# Gas strut for wall-cabinet flaps

**Who and why**
- Kitchen-cabinet makers need a strut that lifts a top-hinged flap, holds it open and lets it be shut by hand.
- It comes complete with fittings to screw to the cabinet side and the flap.

**Volume and cost**
- 500,000 a year.
- Factory cost aim: 5 dollars complete.

**Lift**
- 100 N ± 10 N with the flap open; versions from 50 to 150 N must use the same parts.
- Lift may rise by no more than half from open to shut.
- Unhindered closing. On opening, the strut extends at no more than 0.3 m/s and slows before its end.

**What it must fit**
- Cabinets are already laid out for pivots 245 ± 2 mm apart with the flap open and 157 mm with it shut. The strut must not reach its end before the flap shuts.
- The angle between flap and strut runs from 8° shut to 117° open.
- The cabinet end is always the lower one.
- Cabinet side: screws in rows of 32 mm pitch. Flap: screws 28 mm apart. All are 4 mm pan-head screws with 8 mm heads.
- The fitter must be able to shift the cabinet end ± 5 mm, square to the open strut, before locking it.

**Size and mass**
- Nothing may stand more than 30 mm off the cabinet side.
- At most 170 g with fittings.

**Duty and surroundings**
- 20,000 openings over ten years, without service.
- Indoor kitchen: steam, grease, household cleaners.
- Visible whenever the flap is open, so it needs a clean, bright look.

## Design

**What the brief fixes**

The pivots stand 245 mm apart open and 157 mm shut, so the strut needs 88 mm of travel. I take 90 mm. The hardest case is the 150 N version pushed fully in.

**Design decisions**

1. **Fit everything into 65 mm.** An extended strut is twice its stroke plus its dead length: 245 − 2 × 90 = 65 mm for eyes, cap, piston, seal and guide. This drives the short stack at the mouth and the hollow in the end cap, which takes the rod's riveted end. Fully in, the rod eyelet stops 1 mm short of the tube.

2. **A 6 mm rod in a 15 × 1 mm tube.** Gas pushes on the rod's section: π/4 × 5.96² = 27.9 mm². With an estimated 14 N of seal drag, 100 N of lift needs 114 N, or 41 bar. The rod displaces 27.9 × 90 = 2.5 cm³. The tube holds 14.2 cm³, less 1.6 for inner pieces and 1.7 for oil, which leaves 10.9 cm³ of gas. Pressure therefore rises 10.9 / 8.4 = 1.30 times.
   - An 8 mm rod displaces 4.5 cm³ and raises the pressure about 1.7 times, beyond the limit.
   - A 4 mm rod needs 150 / 12.6 mm² = 119 bar for the strongest version, before any push.
   - A 12 mm tube with the 6 mm rod leaves about 10.9 × 78.5 / 132.7 = 6.4 cm³ of gas, and the pressure rises about 1.6 times.

3. **Design pressure: 100 bar.** The 150 N version starts at 164 / 27.9 = 59 bar and reaches 76 bar pushed in. At 40 °C that grows to about 76 × 313 / 293 = 81 bar, so 80 bar would fall short. With a tenth too much lift, the strut has 10 × (165 + 14) / 27.9 × 1.30 = 83 bar pushed in at 20 °C, and reaches 100 bar only at 293 × 100 / 83 − 273 = 80 °C. At 100 bar the brackets carry 10 × 27.9 = 279 N. Hoop stress at the bore is 10 × (7.5² + 6.5²) / (7.5² − 6.5²) = 70 MPa in the plain wall, against a yield of 235. The rolled groove also bends under the end load; its stress is still to be worked out.

4. **Weld one end, roll the other.** A threaded gland would need a thicker tube and another leak path. A welded cap shuts the top for good. At the mouth, the tube is rolled over a brass guide, leaving a 10 mm opening. Gas presses the guide onto this lip with 10 × (132.7 − 27.9) = 1048 N.

5. **A rolled bead as the opening stop.** A groove rolled into the tube leaves a bead of 11.4 mm bore. A 12.6 mm steel washer on the piston lands on it with 0.6 mm of overlap a side. The bead also carries the acetal spacer, which keeps the seal from being blown inward during charging.

6. **A valve that brakes one way.** A plain hole through the piston would brake closing as much as opening. Instead, a stock 10 × 1.8 O-ring floats by 0.5 mm between washer and piston flange. It is 0.3 mm a side too large for the bore, so the wall drags it to and fro.
   - On opening it sits on the flange, and gas has only a 0.5 × 0.4 mm groove: 0.2 mm².
   - On closing it sits on the slotted washer. Gas passes round the flange through 5.2 mm², 26 times as much.
   - The ring stands about 0.4 mm clear of the hub, so the hub can't grip it.

   The cost aim decides the bore: as drawn, to H9, without honing.

7. **Rod down, with oil.** The cabinet end is always lower, so the rod points there and oil wets the seal. Of the 1.7 ml, about 0.5 ml fills the space round the spacer. The rest stands 1.2 cm³ / 1.05 cm² = 11 mm deep and brakes the last part of the opening.

8. **Flat eyes on shoulder rivets.** Ball joints would allow more misalignment, but need a socket and a retaining clip at each end. Rivets serve the cost aim. The rod turns in the tube, so the two eyes needn't be aligned at assembly; the fitter turns them parallel. Each shoulder is 3.3 mm long for a 3 mm eye, so riveting clamps the bracket and leaves the eye free.

9. **The pivot plane 14 mm off the cabinet side.** The flap bracket's foot reaches 12.85 mm sideways from the tube's axis. At 14 mm it clears the cabinet whichever way the fitter turns it; at 10 mm it would hit when facing inward. Facing outward it reaches 26.9 mm. A flanged collar lifts the eye to this height.

10. **Thin sheet where it suffices.** The cabinet plate is 1.5 mm S235 with a centre raised by 3 mm, which hides the rivet's tail. A 2.5 mm plate and a 1.5 mm tube wall would together add about 34 g and break the mass limit. The flap bracket is 3 mm S355, because the necks beside its bend carry the ear's whole moment. At 100 bar, 2.5 mm strip would see an estimated 344 MPa at its reliefs, close to the yield of 355; 3 mm brings that down to 344 × (2.5 / 3)² = 239 MPa.

**How the pieces are made at 500,000 a year**

- Tube: sawn from drawn tube; mouth bevelled inside by 0.45 × 1 mm, since O-ring and seal enter it 0.3 and 0.35 mm a side too large; groove and lip rolled at assembly.
- End cap, collar, plate stud, door pin: cold headed from C10C.
- Tube eyelet, piston washer, cabinet plate, door bracket: stamped. Slots and webs are no narrower than the sheet; the bracket has reliefs beside its bend.
- Rod: C45, turned at the ends, ground to 5.92 mm, chromed 0.02 mm thick and polished.
- Piston and rod eyelet: zinc die castings, with 1° of draft on the piston and in the eyelet's pivot hole.
- Guide: brass, bore and outside turned in one chucking.
- Seal: compression-moulded nitrile. Spacer: injection-moulded acetal.
- Bought: O-ring and M4 steel washer.
- Finish: silver paint on the cylinder, bright plating on the fittings.

**Order of assembly**

1. Weld the lug to the cap, then the cap to the tube; test for leaks.
2. Stack piston washer, O-ring, piston and M4 washer on the rod's spigot and rivet it.
3. Slide on spacer, seal and guide, with a sleeve over the thread.
4. Add oil, push on the tube, roll groove and lip.
5. Charge past the seal's lip, measure the force, mask the rod and paint.
6. Screw on the rod eyelet with thread lock, since turning the tube would otherwise undo it.
7. Grease the pivots; rivet on the door bracket, then collar and cabinet plate.

**Check against the brief**

| Target | Verdict |
|---|---|
| 245 ± 2 mm open | Met as drawn: 245 mm, 244.7 with pivot play taken up; samples must show that weld, groove and thread run-out stay within the other 1.7 mm |
| 157 mm shut | Met unshifted: bottoms at 155 mm. Not shown with the cabinet end shifted by 5 mm, which can leave 157 − 5 × sin 19° = 155.4 mm, only 0.4 mm for all tolerances |
| 100 ± 10 N | To be tested: 41 bar gives 100 N if drag is 14 N |
| 50 to 150 N, same parts | By charge; to be tested with the force |
| Rise by half at most | 100 to 134 N by calculation; to be tested with the drag |
| 0.3 m/s, slowing at the end | To be tested; estimate 0.14 to 0.25 m/s |
| Unhindered closing | To be tested; 5.2 mm² free path |
| 8° to 117° | Met: −9.7° to 189.7°, a few degrees less at each end with the screw heads in place |
| Screw pitches | Met: 32 and 28 mm; 4 mm screws pass the 5 and 4.2 mm openings, 8 mm heads don't |
| ± 5 mm shift | The slots give ± 7.5 mm; whether the flap still shuts at ± 5 mm is open |
| 30 mm depth | Met: 26.9 mm |
| 170 g | Met: 145 to 155 g |
| 20,000 openings; kitchen use; bright look | To be tested, with the gas loss over ten years, and the look on painted and plated samples |
| 5 dollars | Not costed, so quotes are needed before release; served by the unhoned bore, riveted pivots, castings and stampings |

**Weak spots, all open until cured or proven**

- The door bracket has the smallest margin in use of those worked out: an estimated 239 MPa at its reliefs against a yield of 355, and little reserve in fatigue. Test it first. A crack there drops the flap, so before release the bracket must outlast 20,000 openings.
- A sideways push of 18 N on a loose flap end puts 18 × 237 / 20 mm³ = 213 MPa into the zinc eye, near its yield. The fitting instructions must say to support the strut while one end is unscrewed. The section through the pivot hole is still to be worked out, and the eye thickened if it would yield.
- Only 2 mm of travel is left when shut, and a 5 mm shift of the cabinet end can take 1.6 of it, so misplaced pivots can make the rod bottom first. The tolerances must be added up; if they need more than the last 0.4 mm, the dead length must shrink to give more stroke.
- Weld, groove and rolled lip are unproven at 100 bar. Before release, burst samples must show that they hold it with a margin.
- Rivets are plated before setting, so the plating on their tails may crack. If the tails rust in the kitchen tests, they need a coat of lacquer after riveting.
- Missed: the lug's weld projections. Weld trials have to settle their width, which decides how much of the lug's edge is welded, and their height, which shortens the strut as they melt. The model shows a plain edge; the projections must be drawn before tools are ordered.

design.py (build123d, millimetres) builds the pieces and their assembly, and ends with product, the parts list, where each made piece names the folder of its shop programs. Its other words: bodies: what moves as one, the first standing still; joins: how the copies of a body hold; joints: a tree, each at 0 in the pose drawn; holds_by: the pair that keeps a setting, or hand, or load; stops: copies that meet at the end of a range; order: each copy with the way it comes from, and how far; show: about six seconds of the product at work; stands: false if it is held, hung or bolted down; mounted: what a wall, door or bench holds; set: formed after fitting; tube: a soft hose that may be pinched shut; carries: the load of its use; yearly: how many are made in a year; spec: the ratings, loads, sizes and flows of such a product; tolerances: datums, sizes and fits that matter, by piece.

FILE: design.py
"""Cabinet flap gas spring, 100 N, with a cabinet plate and a door bracket on riveted pivots."""
from math import cos, pi, radians, sqrt, tan

from build123d import *


centres, stroke, axis_z = 245, 90, 14
draft_angle = 1  # moulded and die-cast pieces

# Tube and end cap
tube_d, tube_len, lip_r = 15, 116.5, 2
groove_from_mouth, groove_r = 18.5, 0.6
wall, mouth_d, bead_d = 1, 10, 11.4  # the groove is rolled until its bead has this bore, within 0.2
mouth_lead, mouth_lead_len = 0.45, 1  # lead-in for seal and ring; rolled down on the guide, it leaves a bevel on the lip's edge
bore = tube_d - 2 * wall
cap_t, cap_r = 2, 1.5  # the cap's weld lies under the paint
cap_spigot_d, cap_spigot_h, cap_hollow_d = bore - 0.2, 1.1, 10.4

# Rod
guide_bore, rod_play, chrome = 6, 0.04, 0.02
plated_d = guide_bore - rod_play
rod_d = plated_d - 2 * chrome  # as ground from 6 mm bright bar
thread_d, thread_pitch, thread_len, thread_lead = 6, 1, 8.5, 0.7  # M6-6e at the rod's own diameter, running out without a relief
spigot_hole, spigot_d, peen_d, peen_h = 4, 3.9, 6, 1
anvil_hole, anvil_d, anvil_t = 4.3, 9, 0.8  # ISO 7089 M4 washer, on which the spigot is riveted

# Piston valve: the ring opens the washer's ports on closing, and leaves only the bleed groove on opening
washer_d, washer_t, washer_r = 12.6, 1.5, 0.3
ports, port_w, port_depth, port_corner = 3, 2, 2.2, 0.8
flange_d, flange_t, hub_d, gate_flat = 12.8, 1.4, 8.5, 0.4
bleed_w, bleed_h, bleed_len = 0.5, 0.4, 1.6
ring_bore, ring_cord, ring_float = 10, 1.8, 0.5  # stock O-ring, 70 Shore A; its oversize presses it on the bore, clear of the hub
hub_h = ring_cord + ring_float

# Guide, seal and spacer
guide_d, guide_len, guide_chamfer = bore - 0.04, 6, 0.1  # edges behind the seal are only broken, so that it can't extrude
seal_h, seal_back, seal_lip, seal_bevel, seal_bite = 4.5, 2, 1.1, 0.6, 0.35  # 85 Shore A, ISO 3302-1 class M2
spacer_d, spacer_bore, nose_t, nose_slot, lip_room = flange_d, 8.6, 0.9, 1.5, 0.5

# Eyelets, rivets and collar
eye_t, eye_r, eye_straight, eye_reach = 3, 7, 7, 26
sleeve_d, sleeve_len, flare_len, flare_r, ramp_len, ramp_r = 8.5, 12, 6, 4, 4, 8
socket_d, socket_len = 6.2, 1.5  # covers the thread's run-out and the edge of the chrome
tap_depth, tap_drill_depth, drill_point = 11.5, 13, 1.5
lug_r, lug_reach, lug_taper, lug_corner = 7.5, 9.5, 9, 1.5
lug_root = 2 * (lug_r / cos(radians(lug_taper)) - lug_reach * tan(radians(lug_taper)))
eye_hole, pivot_d, end_play = 6, 5.7, 0.3
rivet_hole, rivet_d, tail_d, tail_h, neck_r = 4.5, 4.3, 7, 1.6, 0.2
stud_head_d, stud_head_h, edge_r = 10, 2.2, 0.5
pin_head_d, pin_head_h, pin_head_r, dimple_d, dimple_h = 9, 1.8, 1.2, 4, 0.8
collar_d, collar_flange_d, collar_flange_t = 14.5, 18.5, 1.2

# Cabinet plate
sheet = 1.5
plate_back, plate_front, plate_narrow, plate_wide, plate_r = 24, 22.5, 40, 59.5, 5
screw_pitch = 32
slot_x, slot_len, slot_w, hole_x = 16.5, 19, 5, -18  # holes and slots take 4 mm pan-head screws
boss_r, rib_w, boss_h, boss_slope, boss_blend, waist_r = 13, 20.5, 3, 55, 1.5, 4

# Door bracket
door_t, bend_r = 3, 2  # the necks between notches and slot carry the ear's whole moment
foot_len, foot_w, foot_back, foot_r, lobe_r, notch_r = 41, 16, 1.5, 2.5, 6, 2
door_pitch, door_hole_y = 28, -5.2  # 28 mm pitch of aluminium door frames
door_slot_len, door_slot_w, door_slot_y = 18, 4.2, -9.4  # holes and slot take 3.5 or 4 mm pan-head screws
ear_w, notch_w, notch_y = 15, 3, -0.85  # the reliefs are a punch's width and reach past the bend
door_tilt = 9.7  # degrees until the foot meets the tube
flap_open, flap_shut, swing_shut = 117, 8, 19  # the pivots' angles in a cabinet whose flap opens 90 degrees

# Places along the spring, from the door pivot
tube_x = lug_reach + cap_t
bead_r = groove_r + wall
groove_at = (bead_d / 2 + bead_r, tube_len - groove_from_mouth)
washer_reach = sqrt((bead_r + washer_r) ** 2 - (groove_at[0] - washer_d / 2 + washer_r) ** 2) - washer_r
spacer_reach = sqrt(bead_r ** 2 - (groove_at[0] - spacer_d / 2) ** 2)
shoulder_x = tube_x + groove_at[1] - round(washer_reach, 1)
spacer_x = tube_x + groove_at[1] + round(spacer_reach, 1)
rod_len = centres - eye_reach + socket_len - shoulder_x
spigot_len = washer_t + hub_h + flange_t + anvil_t
seat_x = shoulder_x - washer_t - hub_h
floor_x = shoulder_x - spigot_len - peen_h - stroke
guide_x = tube_x + tube_len - wall - guide_len
spacer_len = guide_x - seal_back - spacer_x
pivot_len = eye_t + end_play
collar_z = boss_h + sheet
collar_h = axis_z - pivot_len / 2 - collar_z

UP = (Align.CENTER, Align.CENTER, Align.MIN)
DOWN = (Align.CENTER, Align.CENTER, Align.MAX)


def corner(sketch, x, y):
    return sketch.vertices().sort_by_distance((x, y, 0))[0]


def make_tube():
    """The groove that stops the piston and the lip that holds the guide are rolled once the inner pieces are in; both shorten the tube."""
    with BuildPart() as tube:
        with BuildSketch(Plane.XZ) as section:
            Polygon((bore / 2, 0), (tube_d / 2, 0), (tube_d / 2, tube_len), (mouth_d / 2, tube_len),
                    (mouth_d / 2, tube_len - wall), (bore / 2, tube_len - wall), align=None)
            fillet(corner(section, tube_d / 2, tube_len), lip_r)
            fillet(corner(section, bore / 2, tube_len - wall), lip_r - wall)
            Polygon((mouth_d / 2, tube_len - mouth_lead), (mouth_d / 2 + mouth_lead_len, tube_len), (mouth_d / 2, tube_len),
                    align=None, mode=Mode.SUBTRACT)
            with Locations(groove_at):
                Circle(bead_r)
                Circle(groove_r, mode=Mode.SUBTRACT)
            Rectangle(tube_d / 2, tube_len, align=Align.MIN, mode=Mode.INTERSECT)
            fillet([corner(section, tube_d / 2, groove_at[1] + side * groove_r) for side in (1, -1)], wall)
        revolve(axis=Axis.Z)
    return tube.part


def make_end_cap():
    """The hollow takes the rod's riveted end at full stroke."""
    with BuildPart() as cap:
        Cylinder(tube_d / 2, cap_t, align=DOWN)
        Cylinder(cap_spigot_d / 2, cap_spigot_h, align=UP)
        fillet(cap.edges().sort_by(Axis.Z)[0], cap_r)
        fillet(cap.edges().sort_by(Axis.Z)[-1], edge_r)
        with Locations((0, 0, floor_x - tube_x)):
            Cylinder(cap_hollow_d / 2, cap_t, align=UP, mode=Mode.SUBTRACT)
        fillet(cap.edges(Select.LAST).filter_by(GeomType.CIRCLE), edge_r)
    return cap.part


def make_tube_eyelet():
    with BuildPart() as lug:
        with BuildSketch() as outline:
            with BuildLine():
                eye = CenterArc((0, 0), lug_r, 90 - lug_taper, 180 + 2 * lug_taper)
                Polyline(eye @ 0, (lug_reach, lug_root / 2), (lug_reach, -lug_root / 2), eye @ 1)
            make_face()
            fillet(outline.vertices().group_by(Axis.X)[-1], lug_corner)
            Circle(eye_hole / 2, mode=Mode.SUBTRACT)
        extrude(amount=eye_t)
    return lug.part


def make_rod():
    """Origin at the piston's shoulder; the spigot is riveted on a steel washer behind the piston."""
    tip = rod_len + thread_len
    with BuildPart() as rod:
        with BuildSketch(Plane.XZ) as section:
            Polygon((0, -spigot_len - peen_h), (peen_d / 2, -spigot_len - peen_h), (peen_d / 2, -spigot_len),
                    (spigot_d / 2, -spigot_len), (spigot_d / 2, 0), (rod_d / 2, 0), (rod_d / 2, tip), (0, tip), align=None)
            chamfer(corner(section, rod_d / 2, tip), thread_lead)
            fillet(corner(section, peen_d / 2, -spigot_len - peen_h), edge_r)
        revolve(axis=Axis.Z)
    return rod.part


def washer_outline():
    with BuildSketch() as outline:
        Circle(washer_d / 2)
        with PolarLocations(washer_d / 2, ports):
            SlotOverall(2 * port_depth, port_w, mode=Mode.SUBTRACT)
        fillet(outline.vertices().sort_by_distance((0, 0, 0))[-2 * ports:], port_corner)
    return outline.sketch


def make_piston_washer():
    """Stops on the tube's bead; its edges are rounded by tumbling."""
    outline = washer_outline()
    with BuildPart() as washer:
        extrude(outline, amount=washer_t)
        fillet(washer.edges().filter_by(Plane.XY), washer_r)
        Hole(spigot_hole / 2)
    return washer.part


def make_rivet_washer():
    with BuildPart() as washer:
        Cylinder(anvil_d / 2, anvil_t, align=UP)
        Hole(anvil_hole / 2)
    return washer.part


def make_piston():
    """Origin on the ring's seat. The gas passes between hub and ring; the flat keeps the gate's stub off the bore."""
    with BuildPart() as piston:
        with BuildSketch(Plane.XY.offset(-flange_t)):
            Circle(flange_d / 2)
            split(bisect_by=Plane.YZ.offset(gate_flat - flange_d / 2))
        extrude(amount=flange_t, taper=draft_angle)
        with BuildSketch():
            Circle(hub_d / 2)
        extrude(amount=hub_h, taper=draft_angle)
        fillet(piston.edges(Select.LAST).sort_by(Axis.Z)[0], edge_r)
        with Locations((flange_d / 2, 0)):
            Box(2 * bleed_len, bleed_w, bleed_h, align=DOWN, mode=Mode.SUBTRACT)
        with Locations((0, 0, -flange_t)):
            height = flange_t + hub_h
            Cone(spigot_hole / 2 + height * tan(radians(draft_angle)), spigot_hole / 2, height, align=UP, mode=Mode.SUBTRACT)
    return piston.part


def make_piston_ring():
    with BuildPart() as ring:
        Torus((ring_bore + ring_cord) / 2, ring_cord / 2)
    return ring.part


def make_spacer():
    """Stands on the tube's bead. Its nose holds the seal by the root of the U and leaves both lips free; the slot lets the gas through."""
    step, lean = spacer_len - (seal_h - seal_back + lip_room), tan(radians(draft_angle))
    with BuildPart() as spacer:
        with BuildSketch():
            Circle(spacer_d / 2)
            split(bisect_by=Plane.YZ.offset(gate_flat - spacer_d / 2))
        extrude(amount=step, taper=draft_angle)
        Cone(spacer_bore / 2 + nose_t + spacer_len * lean, spacer_bore / 2 + nose_t, spacer_len, align=UP)
        fillet(spacer.edges(Select.LAST).sort_by(Axis.Z)[0], edge_r)
        Cone(spacer_bore / 2 + spacer_len * lean, spacer_bore / 2, spacer_len, align=UP, mode=Mode.SUBTRACT)
        fillet(spacer.edges().group_by(Axis.Z)[-1], nose_t / 3)
        with BuildSketch(Plane.XY.offset(spacer_len)):
            Rectangle(nose_slot, spacer_d)
        extrude(amount=-nose_slot, taper=draft_angle, mode=Mode.SUBTRACT)
    return spacer.part


def make_seal():
    """U-ring with its lips toward the gas, drawn as moulded: each lip has a bevel to lead it in, and presses seal_bite into rod or bore."""
    inner, outer = guide_bore / 2, bore / 2
    with BuildPart() as seal:
        with BuildSketch(Plane.XZ) as section:
            Polygon((inner, 0), (inner, -seal_back), (inner - seal_bite, seal_bevel - seal_h), (inner, -seal_h),
                    (inner - seal_bite + seal_lip, -seal_h), (inner + seal_lip, -seal_back),
                    (outer - seal_lip, -seal_back), (outer + seal_bite - seal_lip, -seal_h),
                    (outer, -seal_h), (outer + seal_bite, seal_bevel - seal_h), (outer, -seal_back), (outer, 0), align=None)
            fillet([corner(section, r, -seal_back) for r in (inner + seal_lip, outer - seal_lip)], edge_r)
        revolve(axis=Axis.Z)
    return seal.part


def make_guide():
    with BuildPart() as guide:
        with BuildSketch(Plane.XZ) as section:
            with Locations((guide_bore / 2, 0)):
                Rectangle((guide_d - guide_bore) / 2, guide_len, align=Align.MIN)
            fillet(corner(section, guide_d / 2, guide_len), lip_r - wall)
            chamfer(section.vertices().group_by(Axis.Y)[0], guide_chamfer)
        revolve(axis=Axis.Z)
    return guide.part


def eyelet_body():
    """A round sleeve that runs out into a flat eye; origin in the eye."""
    neck = sleeve_len - eye_reach
    with BuildPart() as body:
        with BuildSketch() as side:
            with BuildLine():
                Polyline((eye_r, 0), (-eye_reach, 0), (-eye_reach, sleeve_d / 2),
                         (-eye_straight - flare_len, sleeve_d / 2), (-eye_straight, eye_r), (0, eye_r))
                RadiusArc((0, eye_r), (eye_r, 0), eye_r)
            make_face()
            fillet(side.vertices().filter_by_position(Axis.X, neck, -eye_straight), flare_r)
        revolve(axis=Axis.X)
        with BuildSketch(Plane.XZ) as flats:
            Polygon((neck - ramp_len, sleeve_d - eye_t / 2), (neck + ramp_len, eye_t / 2), (eye_r, eye_t / 2), (eye_r, sleeve_d), align=None)
            fillet(corner(flats, neck + ramp_len, eye_t / 2), ramp_r)
            mirror(about=Plane.XZ)
        extrude(amount=sleeve_d, both=True, mode=Mode.SUBTRACT)
        Cone(eye_hole / 2 + eye_t * tan(radians(draft_angle)), eye_hole / 2, eye_t, mode=Mode.SUBTRACT)
    return body.part


def make_rod_eyelet():
    body, core_r = eyelet_body(), (thread_d - thread_pitch) / 2
    with BuildPart() as eyelet:
        add(body)
        with BuildSketch(Plane((-eye_reach, 0, 0))):
            Polygon((0, 0), (tap_drill_depth + drill_point, 0), (tap_drill_depth, core_r), (tap_depth, core_r), (tap_depth, thread_d / 2),
                    (socket_len, thread_d / 2), (0, socket_d / 2), align=None)
        revolve(axis=Axis.X, mode=Mode.SUBTRACT)
    return eyelet.part


def plate_outline():
    with BuildSketch() as outline:
        Polygon((-plate_back, -plate_narrow / 2), (plate_front, -plate_wide / 2),
                (plate_front, plate_wide / 2), (-plate_back, plate_narrow / 2), align=None)
        fillet(outline.vertices(), plate_r)
    return outline.sketch


def embossed(lift, size=90, depth=10):
    """A block whose top is the plate's underside (lift 0) or its face (lift = sheet); the rib runs on past the plate."""
    grow = lift * tan(radians(boss_slope / 2))
    with BuildPart() as block:
        with BuildSketch(Plane.XY.offset(lift)) as keyhole:
            Circle(boss_r + grow)
            Rectangle(plate_back + boss_r, rib_w + 2 * grow, align=(Align.MAX, Align.CENTER))
            fillet(keyhole.vertices().filter_by_position(Axis.X, -boss_r, 0), waist_r - grow)
        extrude(amount=boss_h, taper=90 - boss_slope)
        with Locations((0, 0, lift)):
            Box(size, size, depth + lift, align=DOWN)
        fillet(block.faces().sort_by(Axis.Z)[-1].edges(), boss_blend + lift)
        fillet(block.faces().filter_by(Plane.XY).sort_by(Axis.Z)[1].inner_wires()[0].edges(), boss_blend + sheet - lift)
    return block.part


def make_cabinet_plate():
    outline, face, underside = plate_outline(), embossed(sheet), embossed(0)
    with BuildPart() as plate:
        extrude(outline, amount=axis_z)
        add(face, mode=Mode.INTERSECT)
        add(underside, mode=Mode.SUBTRACT)
        with BuildSketch():
            Circle(rivet_hole / 2)
            with Locations((slot_x, 0)), GridLocations(0, screw_pitch, 1, 2):
                SlotOverall(slot_len, slot_w, rotation=90)
            with Locations((hole_x, 0)), GridLocations(0, screw_pitch, 1, 2):
                Circle(slot_w / 2)
        extrude(amount=axis_z, mode=Mode.SUBTRACT)
    return plate.part


def make_collar():
    with BuildPart() as collar:
        Cylinder(collar_flange_d / 2, collar_flange_t, align=UP)
        Cylinder(collar_d / 2, collar_h, align=UP)
        fillet(collar.edges().filter_by(GeomType.CIRCLE).sort_by(Axis.Z)[1:], edge_r)
        Hole(rivet_hole / 2)
    return collar.part


def shoulder_rivet(head_d, head_h, head_r, grip):
    """Origin under the head. The shoulder is longer than the eye is thick, so the eye stays free."""
    end = -pivot_len - grip
    with BuildPart() as rivet:
        Cylinder(head_d / 2, head_h, align=UP)
        Cylinder(pivot_d / 2, pivot_len, align=DOWN)
        fillet(rivet.edges().filter_by_position(Axis.Z, -0.1, 0.1).sort_by(SortBy.RADIUS)[0], neck_r)
        Cylinder(rivet_d / 2, -end, align=DOWN)
        with Locations((0, 0, end)):
            Cylinder(tail_d / 2, tail_h, align=DOWN)
        fillet(rivet.edges().sort_by(Axis.Z)[-1], head_r)
        fillet(rivet.edges().sort_by(Axis.Z)[0], tail_h / 2)
    return rivet.part


def make_plate_stud():
    return shoulder_rivet(stud_head_d, stud_head_h, edge_r, collar_h + sheet)


def make_door_pin():
    rivet = shoulder_rivet(pin_head_d, pin_head_h, pin_head_r, door_t)
    with BuildPart() as pin:
        add(rivet)
        with Locations((0, 0, pin_head_h)):
            Cone(dimple_d / 4, dimple_d / 2, dimple_h, align=DOWN, mode=Mode.SUBTRACT)
    return pin.part


def make_door_bracket():
    """Origin on the underside, below the pivot, in the plane of the ear's inner face."""
    notch_x = (ear_w + notch_w) / 2
    with BuildPart() as bracket:
        with BuildSketch() as foot:
            with Locations((0, foot_back)):
                Rectangle(foot_len, foot_w, align=(Align.CENTER, Align.MAX))
            fillet(foot.vertices().group_by(Axis.Y)[-1], lobe_r)
            fillet(foot.vertices().group_by(Axis.Y)[0], foot_r)
            with Locations((0, notch_y)):
                Rectangle(ear_w + 2 * notch_w, foot_w, align=(Align.CENTER, Align.MIN), mode=Mode.SUBTRACT)
                with GridLocations(2 * notch_x, 0, 2, 1):
                    Circle(notch_w / 2, mode=Mode.SUBTRACT)
            fillet([corner(foot, side * notch_x, foot_back) for side in (1, -1)], notch_r)
            with Locations((0, door_slot_y)):
                SlotOverall(door_slot_len, door_slot_w, mode=Mode.SUBTRACT)
        extrude(amount=door_t)
        with BuildSketch(Plane.YZ) as bend:
            Polygon((door_hole_y, 0), (door_t, 0), (door_t, axis_z), (0, axis_z), (0, door_t), (door_hole_y, door_t), align=None)
            fillet(corner(bend, door_t, 0), bend_r + door_t)
            fillet(corner(bend, 0, door_t), bend_r)
        extrude(amount=ear_w / 2, both=True)
        with BuildSketch(Plane.XZ), Locations((0, axis_z)):
            Circle(ear_w / 2)
        extrude(amount=-door_t)
        with Locations(Plane.XZ), Locations((0, axis_z)):
            Hole(rivet_hole / 2)
        with Locations((0, door_hole_y, door_t)), GridLocations(door_pitch, 0, 2, 1):
            Hole(door_slot_w / 2)
    return bracket.part


def along(x):
    return Location((x, 0, axis_z), (0, 90, 0))


if __name__ == "__main__":
    assembly = Compound(children=[
        along(tube_x) * make_tube(),  # Tube-1
        along(tube_x) * make_end_cap(),  # End cap-1
        Location((0, eye_t / 2, axis_z), (90, 0, 0)) * make_tube_eyelet(),  # Tube eyelet-1
        along(guide_x) * make_guide(),  # Guide-1
        along(guide_x) * make_seal(),  # Seal-1
        along(spacer_x) * make_spacer(),  # Spacer-1
        along(shoulder_x) * make_rod(),  # Rod-1
        along(shoulder_x - washer_t) * make_piston_washer(),  # Piston washer-1
        along(seat_x) * make_piston(),  # Piston-1
        along(shoulder_x - spigot_len) * make_rivet_washer(),  # Rivet washer-1
        along(seat_x + ring_cord / 2) * make_piston_ring(),  # Piston ring-1
        Location((centres, 0, axis_z)) * make_rod_eyelet(),  # Rod eyelet-1
        Location((centres, 0, 0)) * make_cabinet_plate(),  # Cabinet plate-1
        Location((centres, 0, collar_z)) * make_collar(),  # Collar-1
        Location((centres, 0, axis_z + pivot_len / 2)) * make_plate_stud(),  # Plate stud-1
        Location((0, pivot_len / 2, 0)) * make_door_bracket(),  # Door bracket-1
        Location((0, -pivot_len / 2, axis_z), (90, 0, 0)) * make_door_pin(),  # Door pin-1
    ])

# With the rod down, 1.7 ml of oil brake the last 10 mm of opening. Gas and oil are not drawn
most_newtons, most_bar = 150, 100
shut_newtons = round(most_bar * pi * plated_d ** 2 / 40)
paint, plating = "silver paint", "chrome"

product = {
    "name": "Cabinet flap gas spring",
    "yearly": 500000,
    "pieces": {
        "Tube": {"folder": "tube", "material": "mild steel S235", "finish": paint, "set": True},
        "End cap": {"folder": "end_cap", "material": "cold-heading steel C10C", "finish": paint},
        "Tube eyelet": {"folder": "tube_eyelet", "material": "mild steel S235", "finish": paint},
        "Guide": {"folder": "guide", "material": "brass C360", "finish": "brass"},
        "Seal": {"folder": "seal", "material": "rubber NBR", "finish": "black rubber"},
        "Spacer": {"folder": "spacer", "material": "acetal (POM)", "finish": "white plastic"},
        "Rod": {"folder": "rod", "material": "steel C45", "finish": "chrome", "set": True,
                "threads": [{"male": True, "d": thread_d, "pitch": thread_pitch, "from": [0, 0, rod_len], "to": [0, 0, rod_len + thread_len]}]},
        "Piston washer": {"folder": "piston_washer", "material": "mild steel S235", "finish": "steel"},
        "Piston": {"folder": "piston", "material": "zinc", "finish": "zinc"},
        "Rivet washer": {"bought": "ISO7089 M4"},
        "Piston ring": {"bought": f"ORING {ring_bore}x{ring_cord}", "material": "rubber NBR"},
        "Rod eyelet": {"folder": "rod_eyelet", "material": "zinc", "finish": plating,
                       "threads": [{"male": False, "d": thread_d, "pitch": thread_pitch, "from": [socket_len - eye_reach, 0, 0], "to": [tap_depth - eye_reach, 0, 0]}]},
        "Cabinet plate": {"folder": "cabinet_plate", "material": "mild steel S235", "finish": plating},
        "Collar": {"folder": "collar", "material": "cold-heading steel C10C", "finish": plating},
        "Plate stud": {"folder": "plate_stud", "material": "cold-heading steel C10C", "finish": plating, "set": True},
        "Door bracket": {"folder": "door_bracket", "material": "structural steel S355", "finish": plating},  # S355MC strip
        "Door pin": {"folder": "door_pin", "material": "cold-heading steel C10C", "finish": plating, "set": True},
    },
    "bodies": {
        "cabinet": ["Cabinet plate-1", "Collar-1", "Plate stud-1"],
        "rod": ["Rod-1", "Rod eyelet-1", "Piston washer-1", "Piston-1", "Rivet washer-1"],
        "ring": ["Piston ring-1"],
        "tube": ["Tube-1", "End cap-1", "Tube eyelet-1", "Guide-1", "Seal-1", "Spacer-1"],
        "door": ["Door bracket-1", "Door pin-1"],
    },
    "joins": [
        ["End cap-1", "Tube-1", "weld"],  # gas-tight seam all round
        ["Tube eyelet-1", "End cap-1", "weld"],  # resistance weld on the loose cap, without a filler bead
        ["Tube-1", "Guide-1", "crimp"],  # the lip is rolled over the guide's end, and the gas holds the guide against it
        ["Rod-1", "Rivet washer-1", "stake"],  # riveted orbitally; it clamps piston and piston washer against the shoulder
        ["Rod eyelet-1", "Rod-1", "glue"],  # thread lock, since turning the tube would undo the thread
        ["Plate stud-1", "Cabinet plate-1", "stake"],  # stud and pin are riveted orbitally, so that their shoulders don't swell
        ["Door pin-1", "Door bracket-1", "stake"],
    ],

    "joints": [
        {"name": "swing", "type": "hinge", "on": "cabinet", "moves": "rod", "at": [centres, 0, axis_z], "axis": [0, 0, 1]},
        {"name": "stroke", "type": "turn-slide", "on": "rod", "moves": "tube", "at": [guide_x, 0, axis_z], "axis": [1, 0, 0],
         "range": [0, stroke], "holds_by": "load"},  # the gas holds the rod out; the tube turns all round
        {"name": "valve", "type": "slide", "on": "rod", "moves": "ring", "at": [seat_x, 0, axis_z], "axis": [1, 0, 0],
         "range": [0, ring_float], "holds_by": "load"},  # the bore drags the ring to and fro; it is drawn at its free size
        {"name": "flap", "type": "hinge", "on": "tube", "moves": "door", "at": [0, 0, axis_z], "axis": [0, 1, 0],
         "range": [-door_tilt, 180 + door_tilt], "holds_by": "hand"},  # a free pivot that follows the flap
    ],
    "stops": [
        {"joint": "stroke.slide", "at": 0, "between": ["Piston washer-1", "Tube-1"]},
        {"joint": "stroke.slide", "at": stroke, "between": ["Rod-1", "End cap-1"]},
        {"joint": "valve", "at": 0, "between": ["Piston ring-1", "Piston-1"]},
        {"joint": "valve", "at": ring_float, "between": ["Piston ring-1", "Piston washer-1"]},
        {"joint": "flap", "at": -door_tilt, "between": ["Door bracket-1", "Tube-1"]},
        {"joint": "flap", "at": 180 + door_tilt, "between": ["Door bracket-1", "Tube-1"]},
    ],

    "order": [
        {"group": "cylinder", "steps": [
            {"put": ["End cap-1"]},
            {"put": ["Tube eyelet-1"], "from": [-1, 0, 0], "travel": 10},
            {"put": ["Tube-1"], "from": [1, 0, 0], "travel": 10}]},
        {"put": ["Rivet washer-1"]},
        {"put": ["Piston-1"], "from": [1, 0, 0], "travel": 10},
        {"put": ["Piston ring-1"], "from": [1, 0, 0], "travel": 10},
        {"put": ["Piston washer-1"], "from": [1, 0, 0], "travel": 10},
        {"put": ["Rod-1"], "from": [1, 0, 0], "travel": 15},
        {"put": ["Spacer-1"], "from": [1, 0, 0], "travel": 125},
        {"put": ["Seal-1"], "from": [1, 0, 0], "travel": 120},  # over a fitting sleeve that covers the thread
        {"put": ["Guide-1"], "from": [1, 0, 0], "travel": 115},
        {"put": ["@cylinder"], "from": [-1, 0, 0], "travel": 40},  # oiled before; then rolled, charged past the seal's lip and painted
        {"put": ["Rod eyelet-1"], "from": [1, 0, 0], "travel": 15},  # screwed home on the thread's run-out, like a stud
        {"put": ["Door bracket-1"], "from": [0, 1, 0], "travel": 25},
        {"put": ["Door pin-1"], "from": [0, -1, 0], "travel": 20},  # its shoulder greased
        {"put": ["Collar-1"], "from": [0, 0, -1], "travel": 15},
        {"put": ["Cabinet plate-1"], "from": [0, 0, -1], "travel": 15},
        {"put": ["Plate stud-1"], "from": [0, 0, 1], "travel": 25},  # its shoulder greased
    ],
    "show": [
        {"move": {"stroke.turn": 90, "flap": flap_open}, "seconds": 1},
        {"move": {"stroke.slide": stroke - 2, "valve": ring_float, "swing": swing_shut, "flap": flap_shut}, "seconds": 2},
        {"move": {"stroke.slide": 0, "valve": 0, "swing": 0, "flap": flap_open}, "seconds": 2},
        {"move": {"stroke.turn": 0, "flap": 0}, "seconds": 1},
    ],
    "tolerances": {
        # The ring's track and the seal's seat: the bore of plug-drawn precision tube, as bought
        "Tube": {"features": [{"at": [bore / 2, 0, z], "size": "H9", "ra": 0.8} for z in (tube_len / 2, guide_x - tube_x - seal_h)]},
        "Rod": {"features": [{"at": [rod_d / 2, 0, rod_len / 2], "size": "h7", "ra": 0.2}]},  # the size as ground, the finish on the polished chrome
        "Guide": {"features": [{"at": [guide_bore / 2, 0, guide_len / 2], "size": "H7", "ra": 0.8}]},
    },
    "stands": False,
    "mounted": ["Cabinet plate-1", "Door bracket-1"],
    "carries": [{"on": ["Door bracket-1"], "newtons": shut_newtons, "way": [1, 0, 0]}],  # from tube to rod the gas carries it
    "spec": {
        "grams": 150,
        "mates": [["Cabinet plate-1", f"holes {screw_pitch}"], ["Door bracket-1", f"holes {door_pitch}"]],
        "loads": [{"in": "Tube-1", "bar": most_bar},
                  {"joint": "stroke.slide", "newtons": most_newtons},
                  {"on": "Rod eyelet-1", "newtons": shut_newtons, "way": [1, 0, 0], "at": [centres - eye_reach, 0, axis_z]}],
        # Inside the sealed tube, from one side of the piston to the other; the bleed groove never shuts
        "flows": [{"of": "nitrogen", "bar": most_bar, "in": [spacer_x, 0, axis_z + (rod_d + spacer_bore) / 4],
                   "out": [tube_x + stroke / 2, 0, axis_z], "open": {"valve": ring_float}, "bore": bleed_h}],
    },
}
